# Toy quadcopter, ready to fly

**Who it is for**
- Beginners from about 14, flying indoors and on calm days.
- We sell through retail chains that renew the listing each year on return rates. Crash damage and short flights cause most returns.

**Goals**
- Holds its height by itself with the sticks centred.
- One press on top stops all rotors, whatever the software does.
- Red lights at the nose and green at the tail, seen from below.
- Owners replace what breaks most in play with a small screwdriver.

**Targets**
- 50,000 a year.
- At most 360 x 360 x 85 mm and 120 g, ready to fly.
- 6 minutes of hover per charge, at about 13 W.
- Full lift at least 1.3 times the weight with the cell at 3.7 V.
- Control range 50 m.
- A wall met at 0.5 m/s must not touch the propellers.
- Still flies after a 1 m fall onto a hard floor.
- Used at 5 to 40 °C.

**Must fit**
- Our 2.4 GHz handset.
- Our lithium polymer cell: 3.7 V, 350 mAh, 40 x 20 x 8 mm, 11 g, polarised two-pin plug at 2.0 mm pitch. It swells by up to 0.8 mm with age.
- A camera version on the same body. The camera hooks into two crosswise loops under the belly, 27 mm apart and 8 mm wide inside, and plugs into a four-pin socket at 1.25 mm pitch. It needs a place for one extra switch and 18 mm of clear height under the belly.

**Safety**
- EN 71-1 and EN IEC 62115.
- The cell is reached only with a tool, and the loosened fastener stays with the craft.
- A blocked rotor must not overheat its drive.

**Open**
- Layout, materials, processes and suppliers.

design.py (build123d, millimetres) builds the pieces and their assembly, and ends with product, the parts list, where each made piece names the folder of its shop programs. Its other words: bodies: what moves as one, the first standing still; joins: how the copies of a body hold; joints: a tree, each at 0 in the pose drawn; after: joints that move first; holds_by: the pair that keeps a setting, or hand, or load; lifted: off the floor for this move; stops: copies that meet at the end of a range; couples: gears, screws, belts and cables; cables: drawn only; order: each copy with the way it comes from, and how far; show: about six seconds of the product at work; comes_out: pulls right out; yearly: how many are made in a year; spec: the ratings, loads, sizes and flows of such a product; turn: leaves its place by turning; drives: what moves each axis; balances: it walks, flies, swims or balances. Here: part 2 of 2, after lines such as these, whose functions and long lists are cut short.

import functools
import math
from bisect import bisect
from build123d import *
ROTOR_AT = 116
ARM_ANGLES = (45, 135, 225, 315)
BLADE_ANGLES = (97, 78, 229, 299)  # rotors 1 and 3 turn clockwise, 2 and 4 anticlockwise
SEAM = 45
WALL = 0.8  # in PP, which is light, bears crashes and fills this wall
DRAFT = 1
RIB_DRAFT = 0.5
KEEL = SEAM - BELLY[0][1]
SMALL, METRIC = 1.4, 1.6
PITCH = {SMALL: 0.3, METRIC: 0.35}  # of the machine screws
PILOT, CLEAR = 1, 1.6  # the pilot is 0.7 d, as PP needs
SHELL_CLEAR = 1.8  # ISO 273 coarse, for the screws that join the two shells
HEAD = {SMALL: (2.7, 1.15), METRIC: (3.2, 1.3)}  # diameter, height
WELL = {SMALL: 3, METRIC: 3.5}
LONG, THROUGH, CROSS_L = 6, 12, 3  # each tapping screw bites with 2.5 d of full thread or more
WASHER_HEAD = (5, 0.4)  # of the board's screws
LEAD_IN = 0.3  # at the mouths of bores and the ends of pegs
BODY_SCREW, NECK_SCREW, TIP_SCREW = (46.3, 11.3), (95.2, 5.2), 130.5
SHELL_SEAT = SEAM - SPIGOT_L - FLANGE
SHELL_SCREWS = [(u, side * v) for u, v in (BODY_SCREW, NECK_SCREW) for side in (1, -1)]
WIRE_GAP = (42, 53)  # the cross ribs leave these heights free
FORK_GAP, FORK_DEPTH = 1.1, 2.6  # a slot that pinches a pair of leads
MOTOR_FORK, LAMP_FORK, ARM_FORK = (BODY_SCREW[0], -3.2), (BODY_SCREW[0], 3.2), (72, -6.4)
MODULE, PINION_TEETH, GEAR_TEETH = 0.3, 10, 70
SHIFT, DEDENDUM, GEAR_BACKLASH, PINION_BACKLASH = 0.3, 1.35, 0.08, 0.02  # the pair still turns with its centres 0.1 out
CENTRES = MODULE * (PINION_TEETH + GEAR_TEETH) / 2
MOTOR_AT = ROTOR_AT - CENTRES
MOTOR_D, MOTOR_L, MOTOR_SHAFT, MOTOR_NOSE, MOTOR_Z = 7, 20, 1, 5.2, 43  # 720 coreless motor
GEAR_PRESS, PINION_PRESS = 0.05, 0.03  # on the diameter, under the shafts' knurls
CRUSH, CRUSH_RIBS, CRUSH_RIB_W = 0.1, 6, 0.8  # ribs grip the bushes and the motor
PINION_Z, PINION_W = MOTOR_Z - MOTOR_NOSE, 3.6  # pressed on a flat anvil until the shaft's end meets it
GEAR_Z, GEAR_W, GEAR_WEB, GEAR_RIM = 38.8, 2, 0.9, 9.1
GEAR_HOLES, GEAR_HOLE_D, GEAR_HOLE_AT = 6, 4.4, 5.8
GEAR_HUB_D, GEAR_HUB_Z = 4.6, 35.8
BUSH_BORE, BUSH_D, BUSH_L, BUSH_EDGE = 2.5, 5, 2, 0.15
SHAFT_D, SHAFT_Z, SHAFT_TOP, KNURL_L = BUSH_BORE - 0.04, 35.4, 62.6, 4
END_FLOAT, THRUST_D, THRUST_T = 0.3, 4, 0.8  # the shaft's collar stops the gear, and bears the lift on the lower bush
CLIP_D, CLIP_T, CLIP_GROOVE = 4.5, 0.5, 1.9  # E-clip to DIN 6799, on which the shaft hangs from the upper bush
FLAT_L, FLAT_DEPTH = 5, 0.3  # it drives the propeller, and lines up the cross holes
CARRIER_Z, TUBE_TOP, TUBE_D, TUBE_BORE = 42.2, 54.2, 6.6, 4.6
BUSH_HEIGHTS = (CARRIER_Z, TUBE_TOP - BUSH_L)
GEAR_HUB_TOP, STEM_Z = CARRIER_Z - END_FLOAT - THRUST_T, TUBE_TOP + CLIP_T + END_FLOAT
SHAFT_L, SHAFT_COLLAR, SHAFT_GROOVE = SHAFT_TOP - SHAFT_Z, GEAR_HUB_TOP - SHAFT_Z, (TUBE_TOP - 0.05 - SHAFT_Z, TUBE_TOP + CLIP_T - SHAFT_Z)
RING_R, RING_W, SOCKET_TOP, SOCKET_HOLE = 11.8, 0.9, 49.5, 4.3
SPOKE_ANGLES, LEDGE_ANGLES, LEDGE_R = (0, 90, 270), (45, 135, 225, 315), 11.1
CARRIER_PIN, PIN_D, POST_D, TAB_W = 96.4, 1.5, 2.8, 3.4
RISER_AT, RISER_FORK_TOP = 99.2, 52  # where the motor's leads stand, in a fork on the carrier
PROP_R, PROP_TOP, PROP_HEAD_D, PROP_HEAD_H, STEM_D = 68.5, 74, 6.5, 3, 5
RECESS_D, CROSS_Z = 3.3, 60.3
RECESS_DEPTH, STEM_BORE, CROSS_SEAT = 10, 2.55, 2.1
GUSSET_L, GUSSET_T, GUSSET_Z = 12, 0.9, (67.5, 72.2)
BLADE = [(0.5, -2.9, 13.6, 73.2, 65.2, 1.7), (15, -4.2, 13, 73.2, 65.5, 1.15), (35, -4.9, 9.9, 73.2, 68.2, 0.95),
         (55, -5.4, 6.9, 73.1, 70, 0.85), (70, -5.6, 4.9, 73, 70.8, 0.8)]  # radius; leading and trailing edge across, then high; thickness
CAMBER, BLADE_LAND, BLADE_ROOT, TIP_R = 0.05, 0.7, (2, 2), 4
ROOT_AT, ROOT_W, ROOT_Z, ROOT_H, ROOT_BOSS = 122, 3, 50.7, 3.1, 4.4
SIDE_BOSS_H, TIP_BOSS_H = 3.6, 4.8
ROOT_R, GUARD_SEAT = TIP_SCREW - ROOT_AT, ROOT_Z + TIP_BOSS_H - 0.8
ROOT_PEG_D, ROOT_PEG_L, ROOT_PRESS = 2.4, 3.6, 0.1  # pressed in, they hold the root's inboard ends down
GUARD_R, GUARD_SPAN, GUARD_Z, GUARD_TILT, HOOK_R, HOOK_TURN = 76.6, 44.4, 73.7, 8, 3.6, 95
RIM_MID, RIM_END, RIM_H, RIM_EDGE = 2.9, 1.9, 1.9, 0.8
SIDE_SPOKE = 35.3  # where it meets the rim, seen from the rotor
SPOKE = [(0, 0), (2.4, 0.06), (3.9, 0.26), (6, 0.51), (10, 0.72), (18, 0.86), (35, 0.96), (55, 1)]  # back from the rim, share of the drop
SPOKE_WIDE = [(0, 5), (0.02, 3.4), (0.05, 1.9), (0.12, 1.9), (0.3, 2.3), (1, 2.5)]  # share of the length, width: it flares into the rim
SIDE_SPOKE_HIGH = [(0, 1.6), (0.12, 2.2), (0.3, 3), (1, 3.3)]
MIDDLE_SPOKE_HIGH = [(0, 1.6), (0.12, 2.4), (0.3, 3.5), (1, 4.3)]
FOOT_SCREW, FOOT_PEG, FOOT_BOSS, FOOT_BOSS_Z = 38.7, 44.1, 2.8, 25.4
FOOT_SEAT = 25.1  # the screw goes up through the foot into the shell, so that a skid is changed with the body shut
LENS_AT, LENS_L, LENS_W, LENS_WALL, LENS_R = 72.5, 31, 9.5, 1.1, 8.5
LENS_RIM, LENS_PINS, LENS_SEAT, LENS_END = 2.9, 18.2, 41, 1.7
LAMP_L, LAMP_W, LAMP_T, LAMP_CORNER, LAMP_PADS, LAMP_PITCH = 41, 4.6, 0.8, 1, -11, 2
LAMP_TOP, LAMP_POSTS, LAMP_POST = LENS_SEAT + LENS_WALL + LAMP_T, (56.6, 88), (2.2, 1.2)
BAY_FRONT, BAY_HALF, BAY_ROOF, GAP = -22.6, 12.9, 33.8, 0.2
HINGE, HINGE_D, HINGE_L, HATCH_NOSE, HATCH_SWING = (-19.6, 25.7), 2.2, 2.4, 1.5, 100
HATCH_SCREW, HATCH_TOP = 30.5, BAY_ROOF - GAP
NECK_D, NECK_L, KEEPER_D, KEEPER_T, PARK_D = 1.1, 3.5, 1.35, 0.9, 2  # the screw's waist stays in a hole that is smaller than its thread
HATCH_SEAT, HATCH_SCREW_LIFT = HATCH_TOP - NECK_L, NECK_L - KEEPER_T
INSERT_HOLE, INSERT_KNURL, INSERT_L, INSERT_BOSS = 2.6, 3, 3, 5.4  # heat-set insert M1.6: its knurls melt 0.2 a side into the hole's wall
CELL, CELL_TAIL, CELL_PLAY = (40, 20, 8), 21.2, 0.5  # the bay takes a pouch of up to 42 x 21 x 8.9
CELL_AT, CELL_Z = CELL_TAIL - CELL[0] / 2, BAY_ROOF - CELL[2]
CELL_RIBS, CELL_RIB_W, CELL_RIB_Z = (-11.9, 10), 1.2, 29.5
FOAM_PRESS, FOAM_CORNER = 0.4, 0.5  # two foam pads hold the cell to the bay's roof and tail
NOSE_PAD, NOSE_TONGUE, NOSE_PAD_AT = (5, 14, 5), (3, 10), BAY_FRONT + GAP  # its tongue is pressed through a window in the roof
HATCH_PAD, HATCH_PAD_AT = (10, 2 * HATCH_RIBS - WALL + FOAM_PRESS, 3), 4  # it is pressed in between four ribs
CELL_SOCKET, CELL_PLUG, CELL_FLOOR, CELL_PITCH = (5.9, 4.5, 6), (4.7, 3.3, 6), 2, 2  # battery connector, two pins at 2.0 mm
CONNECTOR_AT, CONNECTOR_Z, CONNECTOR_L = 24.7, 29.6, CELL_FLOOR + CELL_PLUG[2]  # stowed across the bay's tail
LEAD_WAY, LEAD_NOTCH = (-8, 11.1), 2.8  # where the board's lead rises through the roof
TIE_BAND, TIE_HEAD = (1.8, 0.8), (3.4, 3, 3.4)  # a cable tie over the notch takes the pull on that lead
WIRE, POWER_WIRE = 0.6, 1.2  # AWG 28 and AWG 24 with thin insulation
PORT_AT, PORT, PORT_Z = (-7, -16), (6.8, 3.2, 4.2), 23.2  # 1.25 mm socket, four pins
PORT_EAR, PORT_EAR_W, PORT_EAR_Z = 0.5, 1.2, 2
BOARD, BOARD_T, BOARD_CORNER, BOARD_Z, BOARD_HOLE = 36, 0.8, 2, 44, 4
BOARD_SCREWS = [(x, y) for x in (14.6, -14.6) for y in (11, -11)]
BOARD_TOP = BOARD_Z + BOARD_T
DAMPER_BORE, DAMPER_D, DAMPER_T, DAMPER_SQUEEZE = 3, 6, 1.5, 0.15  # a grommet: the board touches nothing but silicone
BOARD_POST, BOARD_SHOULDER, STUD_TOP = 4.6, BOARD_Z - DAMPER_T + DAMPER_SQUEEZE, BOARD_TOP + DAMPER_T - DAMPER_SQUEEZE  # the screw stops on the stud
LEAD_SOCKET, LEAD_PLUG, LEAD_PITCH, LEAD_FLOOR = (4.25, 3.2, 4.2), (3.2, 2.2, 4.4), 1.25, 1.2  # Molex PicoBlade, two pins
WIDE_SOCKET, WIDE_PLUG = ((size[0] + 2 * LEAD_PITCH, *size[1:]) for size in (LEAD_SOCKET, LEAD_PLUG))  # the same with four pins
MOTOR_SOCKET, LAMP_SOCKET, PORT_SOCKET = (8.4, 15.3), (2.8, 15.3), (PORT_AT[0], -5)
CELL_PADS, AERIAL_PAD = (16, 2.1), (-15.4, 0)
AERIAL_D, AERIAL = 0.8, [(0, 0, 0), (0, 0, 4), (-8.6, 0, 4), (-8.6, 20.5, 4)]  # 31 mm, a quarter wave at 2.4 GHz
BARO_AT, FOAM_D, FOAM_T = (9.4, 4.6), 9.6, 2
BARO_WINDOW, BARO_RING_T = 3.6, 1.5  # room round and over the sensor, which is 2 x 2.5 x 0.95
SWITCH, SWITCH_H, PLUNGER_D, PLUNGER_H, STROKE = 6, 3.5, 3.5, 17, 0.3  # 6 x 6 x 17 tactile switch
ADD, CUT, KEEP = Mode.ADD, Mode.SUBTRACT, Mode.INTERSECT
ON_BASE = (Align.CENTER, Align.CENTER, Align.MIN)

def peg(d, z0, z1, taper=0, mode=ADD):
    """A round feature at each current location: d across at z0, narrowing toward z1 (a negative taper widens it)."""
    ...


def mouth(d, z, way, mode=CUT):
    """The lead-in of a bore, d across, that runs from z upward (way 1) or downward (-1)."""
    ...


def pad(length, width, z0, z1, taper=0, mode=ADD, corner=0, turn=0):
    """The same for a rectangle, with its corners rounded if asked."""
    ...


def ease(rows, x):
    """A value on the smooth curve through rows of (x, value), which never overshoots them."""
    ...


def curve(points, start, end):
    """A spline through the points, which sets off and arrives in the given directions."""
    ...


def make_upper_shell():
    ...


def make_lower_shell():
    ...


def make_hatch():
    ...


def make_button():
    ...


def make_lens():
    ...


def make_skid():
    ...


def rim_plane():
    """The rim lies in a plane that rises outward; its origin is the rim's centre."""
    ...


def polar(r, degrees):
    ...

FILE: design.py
@functools.cache
def spoke_paths():
    """The middle spoke and both side spokes, from the rim down to the root."""
    paths = []
    middle = (0, Vector(TIP_SCREW + 1.2, 0), TIP_BOSS_H)
    for angle, root, boss_h in (middle, *[(side * SIDE_SPOKE, Vector(ROOT_AT, side * ROOT_R), SIDE_BOSS_H) for side in (1, -1)]):
        top = rim_plane().from_local_coords(polar(GUARD_R, angle))
        inward = (root - Vector(top.X, top.Y)).normalized()
        drop = top.Z - ROOT_Z - boss_h / 2
        points = [top + inward * back - Vector(0, 0, drop * share) for back, share in SPOKE]
        paths.append(curve([*points, root + Vector(0, 0, top.Z - drop)], inward, inward))
    return paths


@functools.cache
def guard_rim():
    """A crescent, widest in its middle, with a hook at each end."""
    hook, across = polar(GUARD_R - HOOK_R, GUARD_SPAN), RIM_END / 2
    with BuildPart() as rim:
        with BuildSketch(rim_plane()) as plan:
            with BuildLine():
                for side in (1, -1):
                    ends = [polar(GUARD_R + side * across, end * GUARD_SPAN) for end in (1, -1)]
                    ThreePointArc(ends[0], (GUARD_R + side * RIM_MID / 2, 0), ends[1])
                for end in (1, -1):
                    outer, inner = ([hook + polar(HOOK_R + side * across, GUARD_SPAN + HOOK_TURN * k / 2) for k in range(3)] for side in (1, -1))
                    tip = (outer[-1] + inner[-1]) / 2 + polar(across, GUARD_SPAN + HOOK_TURN + 90)
                    for points in (outer, inner, (outer[-1], tip, inner[-1])):
                        ThreePointArc(*[(p.X, end * p.Y) for p in points])
            make_face()
        extrude(amount=RIM_H / 2, both=True)
        fillet([edge for face in rim.faces().filter_by(rim_plane()) for edge in face.edges()], RIM_EDGE)
    return rim.part


def spoke(path, heights, steps=32):
    """Ovals on edge along the path, closest where it turns into the rim."""
    with BuildPart() as rod:
        for share in ((k / steps + 0.3) * k / steps / 1.3 for k in range(steps + 1)):
            with BuildSketch(Plane(path @ share, x_dir=(path % share).cross(Vector(0, 0, 1)), z_dir=path % share)):
                Ellipse(ease(SPOKE_WIDE, share) / 2, ease(heights, share) / 2)
        loft()
    return rod.part


def make_guard():
    pegs = [(ROOT_AT, side * ROOT_R) for side in (1, -1)]
    with BuildPart() as guard:
        with BuildSketch(Plane.XY.offset(ROOT_Z)):
            with Locations((ROOT_AT, 0)):
                SlotArc(Edge.make_circle(ROOT_R, start_angle=-90, end_angle=90), ROOT_W)
        extrude(amount=ROOT_H, dir=(0, 0, 1))
        fillet(guard.faces().sort_by(Axis.Z)[-1].edges(), 0.8)
        for places, high in ((pegs, SIDE_BOSS_H), ([(TIP_SCREW, 0)], TIP_BOSS_H)):
            with Locations(*places):
                peg(ROOT_BOSS, ROOT_Z, ROOT_Z + high / 2 + 0.3)
                peg(ROOT_BOSS, ROOT_Z + high / 2 + 0.3, ROOT_Z + high, 3)
        fillet(guard.edges().filter_by_position(Axis.Z, ROOT_Z + SIDE_BOSS_H - 0.01, ROOT_Z + SIDE_BOSS_H + 0.01).filter_by(GeomType.CIRCLE), 0.4)
        for path, heights in zip(spoke_paths(), (MIDDLE_SPOKE_HIGH, SIDE_SPOKE_HIGH, SIDE_SPOKE_HIGH)):
            add(spoke(path, heights))
        add(guard_rim())
        with Locations(*pegs):
            peg(ROOT_PEG_D, ROOT_Z, ROOT_Z - ROOT_PEG_L + 2 * LEAD_IN)
            peg(ROOT_PEG_D, ROOT_Z - ROOT_PEG_L + 2 * LEAD_IN, ROOT_Z - ROOT_PEG_L, 25)
        with Locations((TIP_SCREW, 0)):  # its screw goes down through the upper shell into the lower one, and clamps all three
            peg(WELL[SMALL], GUARD_SEAT, ROOT_Z + TIP_BOSS_H + 1, -DRAFT, CUT)
            peg(SHELL_CLEAR, ROOT_Z, GUARD_SEAT, 0, CUT)
    return guard.part


# ================================================================ Propellers
def camber_line(row, share):
    x, lead, trail, lead_z, trail_z, _ = row
    return Vector(x, lead + (trail - lead) * share, lead_z + (trail_z - lead_z) * share + 4 * CAMBER * (trail - lead) * share * (1 - share))


def aerofoil(row):
    shares = [k / 8 for k in range(9)]
    swell = [Vector(0, 0, BLADE_LAND + (row[5] - BLADE_LAND) * math.sin(math.pi * s ** 0.75)) / 2 for s in shares]
    back, face = ([camber_line(row, s) + t * side for s, t in zip(shares, swell)] for side in (1, -1))
    return Wire([Edge.make_spline(back, parameters=shares), Edge.make_line(back[-1], face[-1]),
                 Edge.make_spline(face[::-1], parameters=shares), Edge.make_line(face[0], back[0])])


def cross_hole(reach=STEM_D):
    """For the screw that clamps the stem's wall to the tapped shaft, from -Y."""
    with BuildPart() as hole:
        with Locations(Location((0, 0, CROSS_Z), (90, 0, 0))):
            peg(WELL[SMALL], CROSS_SEAT, reach)
            peg(CLEAR, 0, CROSS_SEAT)
    return hole.part


def stem_bore():
    """It takes the shaft up to its end, and is flat over the shaft's flat"""
    with BuildPart() as bore:
        peg(STEM_BORE, STEM_Z, SHAFT_TOP)
        mouth(STEM_BORE, STEM_Z, 1, ADD)
        with Locations((0, FLAT_DEPTH - STEM_BORE / 2 - 1)):
            pad(STEM_D, 2, SHAFT_TOP - FLAT_L + 1, SHAFT_TOP, 0, CUT)
            pad(STEM_D, 2, SHAFT_TOP - FLAT_L + 1, SHAFT_TOP - FLAT_L + 0.3, 30, CUT)
    return bore.part


def make_clockwise_propeller():
    corner, tip = Vector(BLADE[1][0], BLADE[1][2]), BLADE[-1]
    beyond = corner + (corner - Vector(BLADE_ROOT)) * 0.2
    with BuildPart() as blade:
        add(Solid.make_loft([aerofoil(row) for row in BLADE]))
        with BuildSketch(Plane.XY.offset(CROSS_Z)):
            with Locations((PROP_R, 0)):
                Rectangle(2 * TIP_R - 1, 30)
            with Locations((PROP_R - 10, (tip[1] + tip[2]) / 2 + 0.2)):
                RectangleRounded(20, tip[2] - tip[1] + 1.2, TIP_R, mode=CUT)
            Polygon((0, BLADE_ROOT[1]), BLADE_ROOT, (beyond.X, beyond.Y), (0, beyond.Y), align=None)
        extrude(amount=PROP_TOP, mode=CUT)
    with BuildPart() as propeller:
        peg(PROP_HEAD_D, PROP_TOP - PROP_HEAD_H, PROP_TOP)
        fillet(propeller.edges().sort_by(Axis.Z)[-1], 0.3)
        peg(STEM_D, STEM_Z, PROP_TOP - PROP_HEAD_H, -RIB_DRAFT)
        with PolarLocations(0, 2):
            add(blade.part)
        with BuildSketch(Plane.XZ):  # a gusset under each blade
            Polygon((0, GUSSET_Z[0]), (GUSSET_L, GUSSET_Z[1]), (-GUSSET_L, GUSSET_Z[1]), align=None)
        extrude(amount=GUSSET_T / 2, both=True)
        peg(RECESS_D, PROP_TOP, PROP_TOP - RECESS_DEPTH, DRAFT, CUT)
        add([stem_bore(), cross_hole()], mode=CUT)
    return propeller.part


def make_anticlockwise_propeller():
    with BuildPart() as propeller:
        add(make_clockwise_propeller())
        mirror(about=Plane.XZ, mode=Mode.REPLACE)
    return propeller.part


# ================================================================ Drive
def gear_face(teeth, shift, backlash):
    """Involute teeth of 20 degrees, one centred on +X."""
    pitch_r, angle = MODULE * teeth / 2, math.radians(20)
    base, root, tip = pitch_r * math.cos(angle), pitch_r - MODULE * (DEDENDUM - shift), pitch_r + MODULE * (1 + shift)
    thick = MODULE * (math.pi / 2 + 2 * shift * math.tan(angle)) - backlash

    def half_tooth(r):
        a = math.acos(min(base / r, 1))
        return math.degrees(thick / 2 / pitch_r + math.tan(angle) - angle - math.tan(a) + a)

    start = max(base, root)
    radii = (start, start + 0.4 * (tip - start), tip)
    edges = []
    for k in range(teeth):
        at, step = 360 * k / teeth, 360 / teeth
        rise, fall = ([polar(r, at + side * half_tooth(r)) for r in radii] for side in (-1, 1))
        edges += [Edge.make_three_point_arc(*rise), Edge.make_line(rise[-1], fall[-1]), Edge.make_three_point_arc(*fall[::-1])]
        floor = [polar(root, at + half_tooth(root)), polar(root, at + step - half_tooth(root))]
        edges.append(Edge.make_line(*floor))
        if root < base:
            edges += [Edge.make_line(fall[0], floor[0]), Edge.make_line(floor[1], polar(base, at + step - half_tooth(base)))]
    return Face(Wire(edges))


def make_main_gear():
    web = GEAR_Z + (GEAR_W - GEAR_WEB) / 2
    with BuildPart() as gear:
        extrude(Pos(0, 0, GEAR_Z) * gear_face(GEAR_TEETH, -SHIFT, GEAR_BACKLASH), GEAR_W, dir=(0, 0, 1))
        peg(2 * GEAR_RIM, GEAR_Z, web, 10, CUT)
        peg(2 * GEAR_RIM, GEAR_Z + GEAR_W, web + GEAR_WEB, 10, CUT)
        with PolarLocations(GEAR_HOLE_AT, GEAR_HOLES):
            peg(GEAR_HOLE_D, web, web + GEAR_WEB, 0, CUT)
        peg(GEAR_HUB_D, web, GEAR_HUB_Z, DRAFT)
        peg(GEAR_HUB_D, web, GEAR_HUB_TOP, DRAFT)
        peg(SHAFT_D - GEAR_PRESS, GEAR_HUB_Z, GEAR_HUB_TOP, 0, CUT)
        mouth(SHAFT_D - GEAR_PRESS, GEAR_HUB_TOP, -1)
    return gear.part


def make_pinion():
    """Its lower end is coned, so that the gear's teeth find their way in."""
    tip_d = MODULE * (PINION_TEETH + 2 * (1 + SHIFT))
    with BuildPart() as pinion:
        extrude(gear_face(PINION_TEETH, SHIFT, PINION_BACKLASH), PINION_W, dir=(0, 0, 1))
        peg(tip_d - 4 * MODULE, 0, PINION_W, -40, KEEP)
        peg(MOTOR_SHAFT - PINION_PRESS, 0, PINION_W, 0, CUT)
        mouth(MOTOR_SHAFT - PINION_PRESS, PINION_W, -1)
    return pinion.part


def make_rotor_shaft():
    with BuildPart() as shaft:
        peg(SHAFT_D, 0, SHAFT_L)
        chamfer(shaft.edges().filter_by(GeomType.CIRCLE), LEAD_IN)
        peg(THRUST_D, SHAFT_COLLAR, SHAFT_COLLAR + THRUST_T)
        peg(THRUST_D, *SHAFT_GROOVE, 0, CUT)
        peg(CLIP_GROOVE, *SHAFT_GROOVE)
        with Locations((0, FLAT_DEPTH - SHAFT_D / 2 - 1)):
            pad(SHAFT_D, 2, SHAFT_L - FLAT_L, SHAFT_L, 0, CUT)
        with Locations(Location((0, 0, CROSS_Z - SHAFT_Z), (90, 0, 0))):
            peg(SMALL, -SHAFT_D, SHAFT_D, 0, CUT)  # tapped M1.4
    return shaft.part


def make_shaft_clip():
    with BuildPart() as clip:
        peg(CLIP_D, 0, CLIP_T)
        peg(CLIP_GROOVE, 0, CLIP_T, 0, CUT)
        with Locations((CLIP_D / 2, 0)):
            pad(CLIP_D, CLIP_GROOVE - 0.1, 0, CLIP_T, 0, CUT)
    return clip.part


def make_bush():
    """Each chamfer ends in a land, which spares the punches a feather edge."""
    with BuildPart() as bush:
        with BuildSketch(Plane.XZ):
            inner, outer, c = BUSH_BORE / 2, BUSH_D / 2, BUSH_EDGE
            end = [(inner, c), (inner + c, c), (inner + 2 * c, 0), (outer - 2 * c, 0), (outer - c, c), (outer, c)]
            Polygon(*end, *[(r, BUSH_L - z) for r, z in end[::-1]], align=None)
        revolve(axis=Axis.Z)
    return bush.part


def ribbed_seat(d, z0, z1, crush=CRUSH):
    """The room for a round part that comes in at z0, with crush ribs standing in it behind a lead-in."""
    with BuildPart() as seat:
        peg(d + GAP, z0, z1)
        with PolarLocations(d / 2, CRUSH_RIBS):
            pad(1, CRUSH_RIB_W, z0, z1, 0, CUT)
        peg(d - crush, z0, z1)
        peg(d + GAP + 0.1, z0, z0 + math.copysign(0.6, z1 - z0), 25)
    return seat.part

def make_carrier():
    """A spoked ring with the bearing tube in its middle and the motor's socket inboard."""
    socket_d, tab_end = MOTOR_D + 2 * RING_W, CARRIER_PIN - ROTOR_AT - TAB_W / 2
    with BuildPart() as carrier:
        peg(2 * RING_R, CARRIER_Z, SEAM, RIB_DRAFT)
        peg(2 * (RING_R - RING_W), CARRIER_Z, SEAM, -RIB_DRAFT, CUT)
        with Locations(*[Rot(0, 0, a) * Pos((RING_R - RING_W / 2) / 2, 0) for a in SPOKE_ANGLES]):
            pad(RING_R - RING_W / 2, RING_W, CARRIER_Z, SEAM - 0.4, RIB_DRAFT)
        with Locations((-CENTRES / 2, 0)):
            pad(CENTRES, RING_W + 0.1, CARRIER_Z, SOCKET_TOP - 2, RIB_DRAFT)
        with Locations(((tab_end - CENTRES) / 2, 0)):
            pad(-tab_end - CENTRES, TAB_W, CARRIER_Z, CARRIER_Z + 1, corner=TAB_W)
        peg(TUBE_D, TUBE_TOP, CARRIER_Z, -RIB_DRAFT)
        with Locations((-CENTRES, 0)):
            peg(socket_d, SOCKET_TOP, CARRIER_Z, -RIB_DRAFT)
            with Locations((RISER_AT - MOTOR_AT - 0.2, 0)), GridLocations(0, FORK_GAP + WALL, 1, 2):
                pad(2, WALL, RISER_FORK_TOP, CARRIER_Z + 0.5, -RIB_DRAFT)
            add(ribbed_seat(MOTOR_D, SOCKET_TOP, MOTOR_Z), mode=CUT)
            peg(SOCKET_HOLE, CARRIER_Z, MOTOR_Z, 0, CUT)
        peg(TUBE_BORE, TUBE_TOP, CARRIER_Z, RIB_DRAFT, CUT)
        add([ribbed_seat(BUSH_D, CARRIER_Z, CARRIER_Z + BUSH_L), ribbed_seat(BUSH_D, TUBE_TOP, TUBE_TOP - BUSH_L)], mode=CUT)
        with Locations((CARRIER_PIN - ROTOR_AT, 0)):
            peg(PIN_D + GAP, CARRIER_Z, SEAM, 0, CUT)
    return carrier.part


def make_motor_can():
    with BuildPart() as can:
        peg(MOTOR_D, 0, MOTOR_L)
        chamfer(can.edges().filter_by(GeomType.CIRCLE), 0.3)
        peg(MOTOR_SHAFT + 0.04, 0, MOTOR_L - 3, 0, CUT)
    return can.part


def make_motor_shaft():
    with BuildPart() as shaft:
        peg(MOTOR_SHAFT, -MOTOR_NOSE, MOTOR_L - 3)
        chamfer(shaft.edges().filter_by(GeomType.CIRCLE).sort_by(Axis.Z)[0], 0.15)
    return shaft.part


# ================================================================ Electrics
def make_flight_board():
    with BuildPart() as board:
        pad(BOARD, BOARD, 0, BOARD_T, corner=BOARD_CORNER)
        with Locations(*BOARD_SCREWS):
            peg(BOARD_HOLE, 0, BOARD_T, 0, CUT)
    return board.part


def make_lamp_board():
    with BuildPart() as board:
        pad(LAMP_L, LAMP_W, 0, LAMP_T, corner=LAMP_CORNER)
        with Locations((LENS_PINS, 0), (-LENS_PINS, 0)):
            peg(PIN_D, 0, LAMP_T, 0, CUT)
    return board.part


def make_damper():
    with BuildPart() as grommet:
        peg(DAMPER_D, -DAMPER_T, 0)
        peg(BOARD_HOLE, 0, BOARD_T)
        peg(DAMPER_D, BOARD_T, BOARD_T + DAMPER_T)
        peg(DAMPER_BORE, -DAMPER_T, BOARD_T + DAMPER_T, 0, CUT)
    return grommet.part


def make_barometer_ring():
    """Foam tape, sticky on both faces, round the sensor and higher than it."""
    with BuildPart() as ring:
        peg(FOAM_D, 0, BARO_RING_T)
        peg(BARO_WINDOW, 0, BARO_RING_T, 0, CUT)
    return ring.part


def make_barometer_foam():
    """Open-cell foam without adhesive: it lets the air's pressure through, and keeps light and wash out."""
    with BuildPart() as foam:
        peg(FOAM_D, 0, FOAM_T)
    return foam.part


def make_nose_pad():
    with BuildPart() as foam:
        with BuildSketch() as plan:
            Rectangle(*NOSE_PAD[:2], align=(Align.MIN, Align.CENTER))
            Rectangle(*NOSE_TONGUE, align=(Align.MAX, Align.CENTER))
            fillet(plan.vertices(), FOAM_CORNER)
        extrude(amount=NOSE_PAD[2])
    return foam.part


def make_hatch_pad():
    with BuildPart() as foam:
        pad(*HATCH_PAD[:2], 0, HATCH_PAD[2], corner=FOAM_CORNER)
    return foam.part


def make_aerial():
    with BuildPart() as aerial:
        with BuildLine():
            FilletPolyline(*AERIAL, radius=2.5)
        with BuildSketch():
            Circle(AERIAL_D / 2)
        sweep()
    return aerial.part


def make_cell():
    with BuildPart() as cell:
        Box(*CELL, align=ON_BASE)
        fillet(cell.edges().filter_by(Axis.X), 1.5)
    return cell.part


def make_socket(size, plug, floor):
    """A shrouded socket with its mouth up and a keyway in one wall."""
    with BuildPart() as socket:
        Box(*size, align=ON_BASE)
        pad(plug[0], plug[1], floor, size[2], 0, CUT)
        with Locations((0, plug[1] / 2)):
            pad(1, 0.6, floor, size[2], 0, CUT)
    return socket.part


def make_plug(size):
    with BuildPart() as plug:
        Box(size[0] + 0.03, *size[1:], align=ON_BASE)  # its friction lock
        with Locations((0, size[1] / 2)):
            pad(0.9, 0.5, 0, size[2])
    return plug.part


def make_port():
    with BuildPart() as port:
        Box(*PORT, align=ON_BASE)
        pad(PORT[0] - 1, PORT[1] - 1, 0, PORT[2] - LEAD_FLOOR, 0, CUT)
        with GridLocations(LEAD_PITCH, 0, 4, 1):
            peg(0.35, 0.7, PORT[2] - LEAD_FLOOR)
        with BuildSketch(Plane.XZ):
            Polygon((PORT[0] / 2, PORT_EAR_Z), (PORT[0] / 2 + PORT_EAR, PORT_EAR_Z), (PORT[0] / 2, PORT[2] - GAP), align=None)
            mirror(about=Plane.YZ)
        extrude(amount=PORT_EAR_W / 2, both=True)
    return port.part


def make_cable_tie():
    """Drawn tight round both wires, and trimmed."""
    wide, thick = TIE_BAND
    with BuildPart() as tie:
        pad(2 * (POWER_WIRE + thick), POWER_WIRE + 2 * thick, 0, wide, corner=POWER_WIRE + 2 * thick)
        with Locations((0, (POWER_WIRE + thick + TIE_HEAD[1]) / 2)):
            Box(*TIE_HEAD, align=ON_BASE)
        pad(2 * POWER_WIRE, POWER_WIRE, 0, wide, 0, CUT, corner=POWER_WIRE)
    return tie.part


def make_insert():
    with BuildPart() as insert:
        peg(INSERT_HOLE, 0, -INSERT_L)
        with Locations((0, 0, 0), (0, 0, -1.3)):
            peg(INSERT_KNURL, 0, -0.9)
        peg(METRIC, 0, -INSERT_L, 0, CUT)
    return insert.part


def make_switch_case():
    with BuildPart() as case:
        Box(SWITCH, SWITCH, SWITCH_H, align=ON_BASE)
        peg(PLUNGER_D + 0.1, SWITCH_H - 1.5 - STROKE, SWITCH_H, 0, CUT)
    return case.part


def make_switch_plunger():
    with BuildPart() as plunger:
        peg(PLUNGER_D, SWITCH_H - 1.5, PLUNGER_H)
    return plunger.part


def make_screw(d, length, pointed=True, washer_head=None, waist=None):
    across, high = HEAD[d]
    point, cone = (0.8 * d, 27) if pointed else (0.2, 45)
    with BuildPart() as screw:
        peg(across, 0, high)
        fillet(screw.edges().sort_by(Axis.Z)[-1], high * 0.45)
        if washer_head:
            peg(washer_head[0], 0, washer_head[1])
        if waist:
            peg(waist[0], 0, -waist[1])
        peg(d, -waist[1] if waist else 0, point - length)
        peg(d, point - length, -length, cone)
        with PolarLocations(0, 2, angular_range=180):
            pad(d, 0.25 * d, high, high * 0.4, 0, CUT)
    return screw.part


# ================================================================ Assembly
ARMS = [Rot(0, 0, angle) for angle in ARM_ANGLES]
ROTORS = [Location((arm * Pos(ROTOR_AT, 0)).position, (0, 0, angle)) for arm, angle in zip(ARMS, BLADE_ANGLES)]
SHAFTS = [rotor * Rot(0, 0, 180 * k) for k, rotor in enumerate(ROTORS)]  # each with its flat toward its propeller's screw
FLIP = Rot(180, 0, 0)
CORNERS = [(1, 1), (-1, 1), (-1, -1), (1, -1)]
LEAD_SOCKETS = [Location((sx * x, sy * y, BOARD_TOP), (0, 0, 90 - 90 * sy)) for x, y in (MOTOR_SOCKET, LAMP_SOCKET) for sx, sy in CORNERS]
PORT_SOCKET_PLACE = Location((*PORT_SOCKET, BOARD_TOP), (0, 0, 180))
CELL_SOCKET_PLACE = Plane((CONNECTOR_AT, CONNECTOR_L / 2, CONNECTOR_Z), x_dir=(0, 0, 1), z_dir=(0, -1, 0)).location

if __name__ == "__main__":
    lens, skid, guard, carrier, bush = make_lens(), make_skid(), make_guard(), make_carrier(), make_bush()
    clockwise, anticlockwise = make_clockwise_propeller(), make_anticlockwise_propeller()
    gear, pinion, shaft, can, motor_shaft = make_main_gear(), make_pinion(), make_rotor_shaft(), make_motor_can(), make_motor_shaft()
    lamp_board, damper, clip = make_lamp_board(), make_damper(), make_shaft_clip()
    lead_socket, lead_plug = make_socket(LEAD_SOCKET, LEAD_PLUG, LEAD_FLOOR), make_plug(LEAD_PLUG)
    screw, through_screw = make_screw(SMALL, LONG), make_screw(SMALL, THROUGH)
    cross_screw, board_screw = make_screw(SMALL, CROSS_L, pointed=False), make_screw(SMALL, LONG, washer_head=WASHER_HEAD)
    assembly = Compound(children=[
        Location() * make_lower_shell(),  # Lower shell-1
        Location() * make_upper_shell(),  # Upper shell-1
        Location() * make_hatch(),  # Hatch-1
        Location() * make_button(),  # Button-1
        *[ARMS[k] * Pos(LENS_AT, 0) * lens for k in (0, 3)],  # Green lens
        *[ARMS[k] * Pos(LENS_AT, 0) * lens for k in (1, 2)],  # Red lens
        *[Rot(0, 0, angle) * skid for angle in (0, 180)],  # Skid
        *[arm * guard for arm in ARMS],  # Guard
        *[rotor * clockwise for rotor in ROTORS[::2]],  # Clockwise propeller
        *[rotor * anticlockwise for rotor in ROTORS[1::2]],  # Anticlockwise propeller
        *[arm * Pos(ROTOR_AT, 0) * carrier for arm in ARMS],  # Carrier
        *[arm * Pos(ROTOR_AT, 0, z) * bush for z in BUSH_HEIGHTS for arm in ARMS],  # Bush
        *[place * Pos(0, 0, SHAFT_Z) * shaft for place in SHAFTS],  # Rotor shaft
        *[arm * Location((ROTOR_AT, 0, TUBE_TOP), (0, 0, 180)) * clip for arm in ARMS],  # Shaft clip
        *[arm * Pos(ROTOR_AT, 0) * gear for arm in ARMS],  # Main gear
        *[arm * Location((MOTOR_AT, 0, PINION_Z), (0, 0, 180 / PINION_TEETH)) * pinion for arm in ARMS],  # Pinion
        *[arm * Pos(MOTOR_AT, 0, MOTOR_Z) * can for arm in ARMS[::2]],  # Clockwise motor
        *[arm * Pos(MOTOR_AT, 0, MOTOR_Z) * motor_shaft for arm in ARMS[::2]],  # Clockwise motor shaft
        *[arm * Pos(MOTOR_AT, 0, MOTOR_Z) * can for arm in ARMS[1::2]],  # Anticlockwise motor
        *[arm * Pos(MOTOR_AT, 0, MOTOR_Z) * motor_shaft for arm in ARMS[1::2]],  # Anticlockwise motor shaft
        Pos(0, 0, BOARD_Z) * make_flight_board(),  # Flight board-1
        *[arm * Pos(LENS_AT, 0, LAMP_TOP) * FLIP * lamp_board for arm in ARMS],  # Lamp board
        *[Pos(x, y, BOARD_Z) * damper for x, y in BOARD_SCREWS],  # Damper
        Pos(*BARO_AT, BOARD_TOP) * make_barometer_ring(),  # Barometer ring-1
        Pos(*BARO_AT, BOARD_TOP + BARO_RING_T) * make_barometer_foam(),  # Barometer foam-1
        Pos(*AERIAL_PAD, BOARD_TOP) * make_aerial(),  # Aerial-1
        Pos(0, 0, BOARD_TOP) * make_switch_case(),  # Switch-1
        Pos(0, 0, BOARD_TOP) * make_switch_plunger(),  # Switch plunger-1
        *[place * lead_socket for place in LEAD_SOCKETS],  # Lead socket
        *[place * Pos(0, 0, LEAD_FLOOR) * lead_plug for place in LEAD_SOCKETS],  # Lead plug
        Pos(*PORT_AT, PORT_Z) * make_port(),  # Accessory socket-1
        PORT_SOCKET_PLACE * make_socket(WIDE_SOCKET, WIDE_PLUG, LEAD_FLOOR),  # Accessory lead socket-1
        PORT_SOCKET_PLACE * Pos(0, 0, LEAD_FLOOR) * make_plug(WIDE_PLUG),  # Accessory lead plug-1
        Pos(CELL_AT, 0, CELL_Z) * make_cell(),  # Cell-1
        Location((NOSE_PAD_AT, 0, BAY_ROOF), (0, 90, 0)) * make_nose_pad(),  # Nose pad-1
        Pos(HATCH_PAD_AT, 0, KEEL + WALL) * make_hatch_pad(),  # Hatch pad-1
        CELL_SOCKET_PLACE * make_socket(CELL_SOCKET, CELL_PLUG, CELL_FLOOR),  # Cell socket-1
        CELL_SOCKET_PLACE * Pos(0, 0, CELL_FLOOR) * make_plug(CELL_PLUG),  # Cell plug-1
        Pos(*LEAD_WAY, BAY_ROOF + WALL) * make_cable_tie(),  # Cable tie-1
        *[arm * Pos(u, v, SHELL_SEAT) * FLIP * screw for arm in ARMS for u, v in SHELL_SCREWS],  # Shell screw
        *[arm * Pos(TIP_SCREW, 0, GUARD_SEAT) * through_screw for arm in ARMS],  # Guard screw
        *[arm * Pos(FOOT_SCREW, 0, FOOT_SEAT) * FLIP * screw for arm in ARMS],  # Skid screw
        *[place * Location((0, -CROSS_SEAT, CROSS_Z), (90, 0, 0)) * cross_screw for place in SHAFTS],  # Propeller screw
        *[Pos(x, y, STUD_TOP) * board_screw for x, y in BOARD_SCREWS],  # Board screw
        Pos(HATCH_SCREW, 0, HATCH_TOP) * FLIP * make_insert(),  # Hatch insert-1
        Pos(HATCH_SCREW, 0, HATCH_SEAT) * FLIP * make_screw(METRIC, LONG, pointed=False, waist=(NECK_D, NECK_L)),  # Hatch screw-1
    ])


# ================================================================ Wiring
UP, DOWN, OUT, BACK = (0, 0, 1), (0, 0, -1), (1, 0, 0), (-1, 0, 0)


def lead(d, colour, points):
    return {"d": d, "finish": f"{colour} plastic", "through": [["frame", list(at), list(way)] for at, way in points]}


def lane(k, pole):
    """The side on which a pole's wire runs in the first arm; the other arms are its mirror images, but their plugs and lamps are not."""
    return pole * math.prod(CORNERS[k])


def arm_lead(k, colour, socket, side, along_arm):
    """A wire from one pole of a plug on the flight board, on through points given in the arm's own axes."""
    def on_diagonal(u, v, z):
        return (u - v) / math.sqrt(2), (u + v) / math.sqrt(2), z

    sx, sy = CORNERS[k]
    start = (socket[0] - side * LEAD_PITCH / 2, socket[1], BOARD_TOP + LEAD_FLOOR + LEAD_PLUG[2])
    points = [(start, UP), *[(on_diagonal(*at), on_diagonal(*way)) for at, way in along_arm]]
    return lead(WIRE, colour, [[(sx * x, sy * y, z) for x, y, z in pair] for pair in points])


def in_fork(place, top, side):
    """One wire of a pair, at the bottom of a fork."""
    return (place[0], place[1] + side * FORK_GAP / 4, top - FORK_DEPTH + WIRE / 2), OUT


def motor_lead(k, colour, side):
    """Through two forks of the lower shell, between the neck's bosses, and taut from the carrier's fork to the motor's cap."""
    v, cap = side * FORK_GAP / 4, MOTOR_Z + MOTOR_L
    return arm_lead(k, colour, MOTOR_SOCKET, side, [
        ((23, 2.5 + v, 54), (1, -0.4, 0)), ((35, v - 2, 45), (1, -0.3, -1)), in_fork(MOTOR_FORK, WIRE_GAP[0], side),
        ((LAMP_POSTS[0], v - 4.8, SEAM - 1.6), (1, -0.15, 0.1)), in_fork(ARM_FORK, SEAM, side), ((LAMP_POSTS[1] - 2, v - 3.8, SEAM - 0.8), (1, 0.35, 0.1)),
        ((NECK_SCREW[0], v, SEAM), OUT), ((RISER_AT, v, SEAM + 3), UP), ((RISER_AT, v, cap - 1.5), UP), ((RISER_AT + 2.3, v, cap + 0.8), OUT),
        ((MOTOR_AT, v, cap), (1, 0, -0.7))])


def lamp_lead(k, colour, side):
    v, pad_at = side * FORK_GAP / 4, LENS_AT + LAMP_PADS
    return arm_lead(k, colour, LAMP_SOCKET, side, [
        ((19, 8.5 + v, 54.5), (1, -0.1, 0)), ((35, 5 + v, 45), (1, -0.3, -1)), in_fork(LAMP_FORK, WIRE_GAP[0], side),
        ((LAMP_POSTS[0], LAMP_FORK[1] + v, SEAM), (1, -0.1, 0.4)), ((pad_at - 1.5, 1 + side * LAMP_PITCH / 2, SEAM + 0.6), (1, -0.7, -0.3)),
        ((pad_at, side * LAMP_PITCH / 2, LAMP_TOP), DOWN)])


def beside_cell(side, pole):
    """From one end of the connector round the cell's corner, and forward under the ribs."""
    y, z, pin_z = side * LEAD_WAY[1], CELL_RIB_Z - 1.4 + pole * 0.65, CONNECTOR_Z + pole * CELL_PITCH / 2
    return [((CONNECTOR_AT, side * CONNECTOR_L / 2, pin_z), (0, side, 0)), ((CONNECTOR_AT, y - side * 3.7, pin_z), (0, side, 0)),
            ((CELL_TAIL, y, pin_z - 0.6), (-1, 0, -0.2)), ((CELL_RIBS[1], y, z), BACK), ((LEAD_WAY[0] + 6, y, z), BACK)]


def cell_lead(colour, pole):
    """Both halves of the connector hang on 40 mm of free lead, so that it is plugged outside the bay."""
    way = beside_cell(-1, pole)
    _, y, z = way[-1][0]
    return lead(POWER_WIRE, colour, [*way, ((CELL_RIBS[0], y, z), BACK), ((CELL_TAIL - CELL[0] + 2.5, 0.4 - CELL[1] / 2, z), (-1, 0.8, 0))])


def board_lead(colour, pole):
    x, y, pad_y = LEAD_WAY[0] + pole * POWER_WIRE / 2, LEAD_WAY[1], -pole * CELL_PADS[1]
    return lead(POWER_WIRE, colour, [
        *beside_cell(1, pole), ((x, y, BAY_ROOF - 1.5), UP), ((x, y, BAY_ROOF + 3), UP), ((x + 3.6, y - 2 - pole / 2, BOARD_Z - 3.6), (1, -0.6, 0)),
        ((CELL_PADS[0] - 4.5, pad_y, BOARD_Z - 4.5), OUT), ((CELL_PADS[0], pad_y, BOARD_Z), UP)])


def port_lead(colour, pin):
    """Round the board's edge, and over the motor and lamp leads to its plug."""
    x, wide, high = PORT_AT[0] + (1.5 - pin) * LEAD_PITCH, -BOARD / 2 - 7, BOARD_TOP + 13
    return lead(WIRE, colour, [
        ((x, PORT_AT[1], PORT_Z + PORT[2]), UP), ((x, PORT_AT[1], PORT_Z + PORT[2] + 2), UP), ((x, wide, SEAM + 3), UP),
        ((x, PORT_AT[1] + 1, high), (0, 1, 0)), ((x, PORT_SOCKET[1], BOARD_TOP + LEAD_FLOOR + WIDE_PLUG[2]), DOWN)])


def copies(piece, first, last=None):
    return [f"{piece}-{k}" for k in range(first, (last or first) + 1)]


def made(piece, material, finish, folder=None, **words):
    return {piece: {"folder": folder or piece.lower().replace(" ", "_"), "material": material, "finish": finish, **words}}


def special_screw(name, d, pitch, length, grams, plain=0):
    thread = {"male": True, "d": d, "pitch": pitch, "from": [0, 0, -plain], "to": [0, 0, -length]}
    return {"bought": name, "material": "steel", "finish": "zinc steel", "grams": grams, "threads": [thread]}


def motor(sense, leads):
    """Its sense is seen on the shaft's end, with plus on the first lead; it turns the propeller of the same name."""
    name = f"coreless brushed motor 720, {sense.lower()}, {leads} leads, 7 x 20 mm, 3.7 V, 50000 rpm, 0.75 ohm, rated 1 A, peak 2 A, shaft end knurled"
    return {f"{sense} motor": {"bought": name, "material": "steel", "finish": "nickel", "grams": 4.85},
            f"{sense} motor shaft": {"bought": name, "material": "steel", "finish": "steel", "grams": 0.15}}


def by_hand(piece):
    """The copies of a handed piece, for rotors 1 to 4."""
    return [f"{sense} {piece}-{k}" for k in (1, 2) for sense in ("Clockwise", "Anticlockwise")]


ORANGE, RED_ORANGE = "#ff5a1e plastic", "#fb3d1a plastic"
TACTILE = "tactile switch 6 x 6 x 17 mm, 12 V 50 mA, 3.5 N"
FOUR = range(1, 5)
PROPELLERS, MOTORS, MOTOR_SHAFTS = by_hand("propeller"), by_hand("motor"), by_hand("motor shaft")
LENSES = ["Green lens-1", "Red lens-1", "Red lens-2", "Green lens-2"]
SENSES = (-1, 1, -1, 1)
SCREW_OUT = round(360 * HATCH_SCREW_LIFT / PITCH[METRIC])  # degrees until the hatch screw has left the insert and hangs in the hatch

product = {
    "name": "Nincoair Quadrone toy quadcopter",
    "yearly": 50000,
    "pieces": {
        **made("Lower shell", "PP", ORANGE), **made("Upper shell", "PP", ORANGE), **made("Hatch", "PP", ORANGE, flexible=True),
        **made("Button", "ABS", "#c41418 plastic"),
        **made("Green lens", "PC", "#1f8f3c plastic", "lens"), **made("Red lens", "PC", "#a80f1c plastic", "lens"),
        **made("Skid", "PP", ORANGE), **made("Guard", "PP", ORANGE),
        **made("Clockwise propeller", "PP", RED_ORANGE), **made("Anticlockwise propeller", "PP", RED_ORANGE),
        **made("Carrier", "PA6", "black plastic"), **made("Main gear", "acetal (POM)", "white plastic"), **made("Pinion", "PA6", "white plastic"),
        **made("Bush", "sintered bronze", "bronze"), **made("Rotor shaft", "stainless steel 304", "stainless steel"),
        **made("Flight board", "FR4", "green plastic"), **made("Lamp board", "FR4", "white plastic"),
        **made("Barometer ring", "foam", "black foam"), **made("Barometer foam", "foam", "black foam"),
        **made("Nose pad", "foam", "black foam"), **made("Hatch pad", "foam", "black foam"),
        **motor("Clockwise", "red and blue"), **motor("Anticlockwise", "white and black"),
        "Switch": {"bought": TACTILE, "material": "plastic", "finish": "black plastic", "grams": 0.2},
        "Switch plunger": {"bought": TACTILE, "material": "plastic", "finish": "black plastic", "grams": 0.18},
        "Cell": {"bought": "lithium polymer cell 40 x 20 x 8 mm, 3.7 V 350 mAh 25C, with protection circuit (current, voltage) and thermistor",
                 "finish": "aluminium", "grams": 11},
        "Cell socket": {"bought": "battery socket, 2 solid pins at 2.0 mm, polarised, 6 A", "material": "PA6", "finish": "white plastic", "grams": 0.2},
        "Cell plug": {"bought": "battery plug, 2 poles at 2.0 mm, polarised, 6 A", "material": "PA6", "finish": "white plastic", "grams": 0.1},
        "Lead socket": {"bought": "1.25 mm board socket, 2 pins, 2 A", "material": "PA6", "finish": "white plastic", "grams": 0.05},
        "Lead plug": {"bought": "1.25 mm plug, 2 pins, 2 A", "material": "PA6", "finish": "white plastic", "grams": 0.04},
        "Accessory socket": {"bought": "1.25 mm panel socket with snap ears, 4 pins, 1 A", "material": "PA6", "finish": "white plastic", "grams": 0.1},
        "Accessory lead socket": {"bought": "1.25 mm board socket, 4 pins, 1 A", "material": "PA6", "finish": "white plastic", "grams": 0.09},
        "Accessory lead plug": {"bought": "1.25 mm plug, 4 pins, 1 A", "material": "PA6", "finish": "white plastic", "grams": 0.07},
        "Aerial": {"bought": "insulated solid wire AWG 28, 31 mm", "material": "copper", "finish": "white plastic", "grams": 0.05},
        "Damper": {"bought": "silicone damping grommet 3 x 4 x 6, 20 Shore A", "material": "silicone", "finish": "white rubber", "grams": 0.08},
        "Cable tie": {"bought": "nylon cable tie 1.8 mm, trimmed", "material": "PA6", "finish": "white plastic", "grams": 0.04},
        "Board screw": special_screw("washer-head tapping screw 1.4 x 6", SMALL, -0.5, LONG, 0.15),
        "Propeller screw": special_screw("pan-head machine screw M1.4 x 3 with nylon locking patch", SMALL, PITCH[SMALL], CROSS_L, 0.08),
        "Hatch screw": special_screw("captive pan-head screw M1.6 x 6, waisted to 1.1 over 3.5", METRIC, PITCH[METRIC], LONG, 0.13, plain=NECK_L),
        "Hatch insert": {"bought": "knurled brass heat-set insert M1.6 x 3, 3.0 across, for a 2.6 hole", "material": "brass", "finish": "brass", "grams": 0.11,
                         "threads": [{"male": False, "d": METRIC, "pitch": PITCH[METRIC], "from": [0, 0, 0], "to": [0, 0, -INSERT_L]}]},
        "Shaft clip": {"bought": f"DIN6799 {CLIP_GROOVE}"},
        **{name: {"bought": f"TAPPING {SMALL}x{length}"} for name, length in (("Shell screw", LONG), ("Guard screw", THROUGH), ("Skid screw", LONG))},
    },
    "bodies": {
        "frame": ["Lower shell-1"],
        **{f"rotor {k}": [PROPELLERS[k - 1], f"Rotor shaft-{k}", f"Main gear-{k}", f"Shaft clip-{k}", f"Propeller screw-{k}"] for k in FOUR},
        **{f"armature {k}": [MOTOR_SHAFTS[k - 1], f"Pinion-{k}"] for k in FOUR},
        "hatch": ["Hatch-1", "Hatch pad-1"], "hatch screw": ["Hatch screw-1"], "button": ["Button-1", "Switch plunger-1"],
    },
    "joins": [
        # The bushes are also shut in between their shoulders, the shaft's collar and its clip, and the motor between its seat and the tower's cap.
        *[[f"Bush-{k + j}", f"Carrier-{k}", "press"] for k in FOUR for j in (0, 4)],
        *[[a, b, "press"] for k in FOUR for a, b in (
            (MOTORS[k - 1], f"Carrier-{k}"), (f"Pinion-{k}", MOTOR_SHAFTS[k - 1]), (f"Main gear-{k}", f"Rotor shaft-{k}"), (f"Guard-{k}", "Upper shell-1"))],
        ["Button-1", "Switch plunger-1", "press"],
        ["Accessory socket-1", "Lower shell-1", "snap"],
        ["Hatch insert-1", "Lower shell-1", "press"],  # pressed in hot, until the tool meets the boss
        # The plugs hold by their friction locks, and pull out by hand
        *[[f"Lead plug-{k}", f"Lead socket-{k}", "press"] for k in range(1, 9)],
        ["Cell plug-1", "Cell socket-1", "press"], ["Accessory lead plug-1", "Accessory lead socket-1", "press"],
        *[[copy, "Flight board-1", "solder"] for copy in (*copies("Lead socket", 1, 8), "Accessory lead socket-1", "Switch-1", "Aerial-1")],
        ["Barometer ring-1", "Flight board-1", "glue"], ["Barometer foam-1", "Barometer ring-1", "glue"],  # by the ring's two sticky faces
        ["Nose pad-1", "Lower shell-1", "press"], ["Hatch pad-1", "Hatch-1", "press"],
    ],
    "joints": [
        *[{"name": f"rotor {k}", "type": "hinge", "on": "frame", "moves": f"rotor {k}",
           "at": (ARMS[k - 1] * Pos(ROTOR_AT, 0, SEAM)).position, "axis": [0, 0, SENSES[k - 1]]} for k in FOUR],
        *[{"name": f"motor {k}", "type": "hinge", "on": "frame", "moves": f"armature {k}",
           "at": (ARMS[k - 1] * Pos(MOTOR_AT, 0, SEAM)).position, "axis": [0, 0, SENSES[k - 1]]} for k in FOUR],
        # The hatch screw comes out of the insert's thread only: it then hangs in the hatch by its waist, and swings down with it.
        {"name": "hatch screw", "type": "screw", "on": "frame", "moves": "hatch screw", "at": [HATCH_SCREW, 0, HATCH_SEAT], "axis": DOWN,
         "pitch": PITCH[METRIC], "range": [0, SCREW_OUT], "comes_out": True},
        {"name": "hatch", "type": "hinge", "on": "frame", "moves": "hatch", "at": [HINGE[0], 0, HINGE[1]], "axis": [0, 1, 0], "range": [0, HATCH_SWING],
         "after": {"hatch screw": SCREW_OUT}, "holds_by": ["Hatch screw-1", "Hatch-1"], "lifted": True},
        {"name": "button", "type": "slide", "on": "frame", "moves": "button", "at": [0, 0, BOARD_TOP], "axis": DOWN, "range": [0, STROKE],
         "holds_by": ["Switch-1", "Switch plunger-1"]},
    ],
    "stops": [
        {"joint": "hatch", "at": 0, "between": ["Hatch-1", "Lower shell-1"]}, {"joint": "hatch", "at": HATCH_SWING, "between": ["Hatch-1", "Lower shell-1"]},
        {"joint": "hatch screw", "at": SCREW_OUT, "between": ["Hatch screw-1", "Hatch-1"]},
        {"joint": "button", "at": STROKE, "between": ["Switch plunger-1", "Switch-1"]},
    ],
    "couples": [{"follows": f"motor {k}", "drive": f"rotor {k}", "ratio": -GEAR_TEETH / PINION_TEETH, "between": [f"Pinion-{k}", f"Main gear-{k}"]} for k in FOUR],
    # Each rotor hovers at 4,200 rpm on 3.4 mN m and 0.85 A, and lifts 1.7 times its share at 5,500 rpm on 5.7 mN m and 1.4 A.
    # The motor gives 0.707 mN m for each ampere over 0.1: at its rated 1 A and at 1.4 A, through 7 to 1 at 90%, that is 4 and 5.8 mN m.
    "drives": [{"joint": f"rotor {k}", "by": [MOTORS[k - 1], MOTOR_SHAFTS[k - 1]], "rated": 0.004, "peak": 0.0058, "speed": 33000, "brake": False} for k in FOUR],
    "balances": True,

    # VBAT: the cell, 3.7 V, 3.5 A in hover and 6 A at full throttle, through its protection circuit, the cell plug and two AWG 24 leads to J1.
    # VSW: VBAT behind the main switch Q6. Only the latch U6 and the regulator's input lie before it.
    # The button toggles U6, which opens or shuts Q6: a press cuts the motors, whatever the controller does. The switch carries under 1 mA.
    # +3V0: regulator U4, enabled by VSW, 40 mA, for the controller U1, the radio U2, the gyro and accelerometer U3 and the barometer U5.
    # It lies under the 3.1 V at which the craft lands, and U1 reads the cell against it.
    # Motors 1 to 4: VSW and the low-side transistors Q1 to Q4 with freewheel diodes and 50 milliohm shunts, through lead plugs 1 to 4.
    # A blocked rotor draws 4.5 A. Over 1.7 A in any shunt the comparator U7 drops the latch, within 0.05 s at full throttle;
    # U1 reads the same shunts, ramps the starts, and stops all four for a rotor that is blocked at part throttle.
    # Lamps 1 to 4: VSW and Q5, 20 mA each, through lead plugs 5 to 8.
    # Accessory socket: VSW through the 0.35 A resettable fuse F1, ground and two signals, through its lead plug. There are no brakes or encoders.
    "cables": [
        *[motor_lead(k, colour, lane(k, pole)) for k in range(4) for colour, pole in zip((("red", "blue"), ("white", "black"))[k % 2], (1, -1))],
        *[lamp_lead(k, colour, lane(k, pole)) for k in range(4) for colour, pole in (("red", 1), ("yellow", -1))],
        *[wire(colour, pole) for wire in (cell_lead, board_lead) for colour, pole in (("red", 1), ("black", -1))],
        *[port_lead(colour, pin) for pin, colour in enumerate(("red", "black", "yellow", "white"))],
    ],
    "order": [
        *[step for k in FOUR for step in (
            {"group": f"motor {k}", "steps": [{"put": [MOTORS[k - 1], MOTOR_SHAFTS[k - 1]]}, {"put": [f"Pinion-{k}"], "from": DOWN, "travel": 8}]},
            {"group": f"spindle {k}", "steps": [{"put": [f"Rotor shaft-{k}"]}, {"put": [f"Main gear-{k}"], "from": DOWN, "travel": 10}]},
            {"group": f"drive {k}", "steps": [
                {"put": [f"Carrier-{k}"]},
                {"put": [f"Bush-{k}"], "from": DOWN, "travel": 5},
                {"put": [f"Bush-{k + 4}"], "from": UP, "travel": 5},
                {"put": [f"@motor {k}"], "from": UP, "travel": 30},
                {"put": [f"@spindle {k}"], "from": DOWN, "travel": 30},  # it slides in without force, and turns until its teeth mesh
                {"put": [f"Shaft clip-{k}"], "from": polar(1, ARM_ANGLES[k - 1]), "travel": 8}]})],
        {"group": "board", "steps": [
            {"put": ["Flight board-1"]},
            {"put": ["Switch-1", "Switch plunger-1"], "from": UP, "travel": 10},
            {"put": [*copies("Lead socket", 1, 8), "Accessory lead socket-1"], "from": UP, "travel": 10},
            {"put": ["Aerial-1", "Barometer ring-1"], "from": UP, "travel": 10},
            {"put": ["Barometer foam-1"], "from": UP, "travel": 10},
            {"put": copies("Damper", 1, 4), "from": UP, "travel": 10},
            {"put": ["Button-1"], "from": UP, "travel": 10}]},
        {"group": "connector", "steps": [{"put": ["Cell socket-1"]}, {"put": ["Cell plug-1"], "from": [0, -1, 0], "travel": 10}]},
        {"group": "door", "steps": [{"put": ["Hatch-1"]}, {"put": ["Hatch pad-1"], "from": UP, "travel": 10}]},
        {"put": ["Lower shell-1"]},
        {"put": ["Hatch insert-1"], "from": DOWN, "travel": 15},
        {"put": ["Nose pad-1"], "from": DOWN, "travel": 15},
        {"put": ["Accessory socket-1"], "from": DOWN, "travel": 10},  # it comes ready wired, its plug first
        {"put": copies("Skid", 1, 2), "from": DOWN, "travel": 15},
        {"put": copies("Skid screw", 1, 4), "from": DOWN, "travel": 30},
        {"put": LENSES, "from": UP, "travel": 20},
        {"put": copies("Lamp board", 1, 4), "from": UP, "travel": 10},
        {"put": ["Cable tie-1"], "from": UP, "travel": 15},  # it comes on the board's lead, which slips into the notch sideways
        {"put": [f"@drive {k}" for k in FOUR], "from": UP, "travel": 20},
        {"put": ["@board"], "from": UP, "travel": 25},
        {"put": copies("Board screw", 1, 4), "from": UP, "travel": 25},
        {"put": copies("Lead plug", 1, 8), "from": UP, "travel": 20},  # and each pair is pressed into its forks
        {"put": ["Accessory lead plug-1"], "path": [[0, 0, 6], [-5, 0, 0], [0, 0, 15]]},
        {"put": ["Upper shell-1"], "from": UP, "travel": 45},
        {"put": copies("Shell screw", 1, 16), "from": DOWN, "travel": 30},
        {"put": copies("Guard", 1, 4), "from": UP, "travel": 20},
        {"put": copies("Guard screw", 1, 4), "from": UP, "travel": 30},
        {"put": PROPELLERS, "from": UP, "travel": 25},
        *[{"put": [f"Propeller screw-{k}"], "from": polar(1, BLADE_ANGLES[k - 1] + 90 * SENSES[k - 1]), "travel": 20} for k in FOUR],
        {"put": ["Cell-1"], "from": DOWN, "travel": 15},
        {"put": ["@connector"], "from": DOWN, "travel": 15},
        {"put": ["@door"], "turn": {"at": [HINGE[0], 0, HINGE[1]], "axis": [0, 1, 0], "angle": 90}, "path": [[0, 0, -15]]},  # bowed across, one pin before the other
        {"put": ["Hatch screw-1"], "from": DOWN, "travel": 15},  # its thread winds through the hatch's narrow hole
    ],
    "show": [
        {"move": {"button": STROKE}, "seconds": 0.3},
        {"move": {"button": 0}, "light": True, "seconds": 0.4},
        {"move": {f"rotor {k}": 360 for k in FOUR}, "seconds": 1.3, "steady": True},
        {"move": {f"rotor {k}": 1800 for k in FOUR}, "seconds": 2, "steady": True},
        {"move": {f"rotor {k}": 3240 + 360 * SENSES[k - 1] for k in FOUR}, "seconds": 2, "steady": True},
    ],
    "spec": {"size": [320, 320, 75], "grams": 108, "volts": 3.7, "watts": 13, "run_hours": 0.1},
}
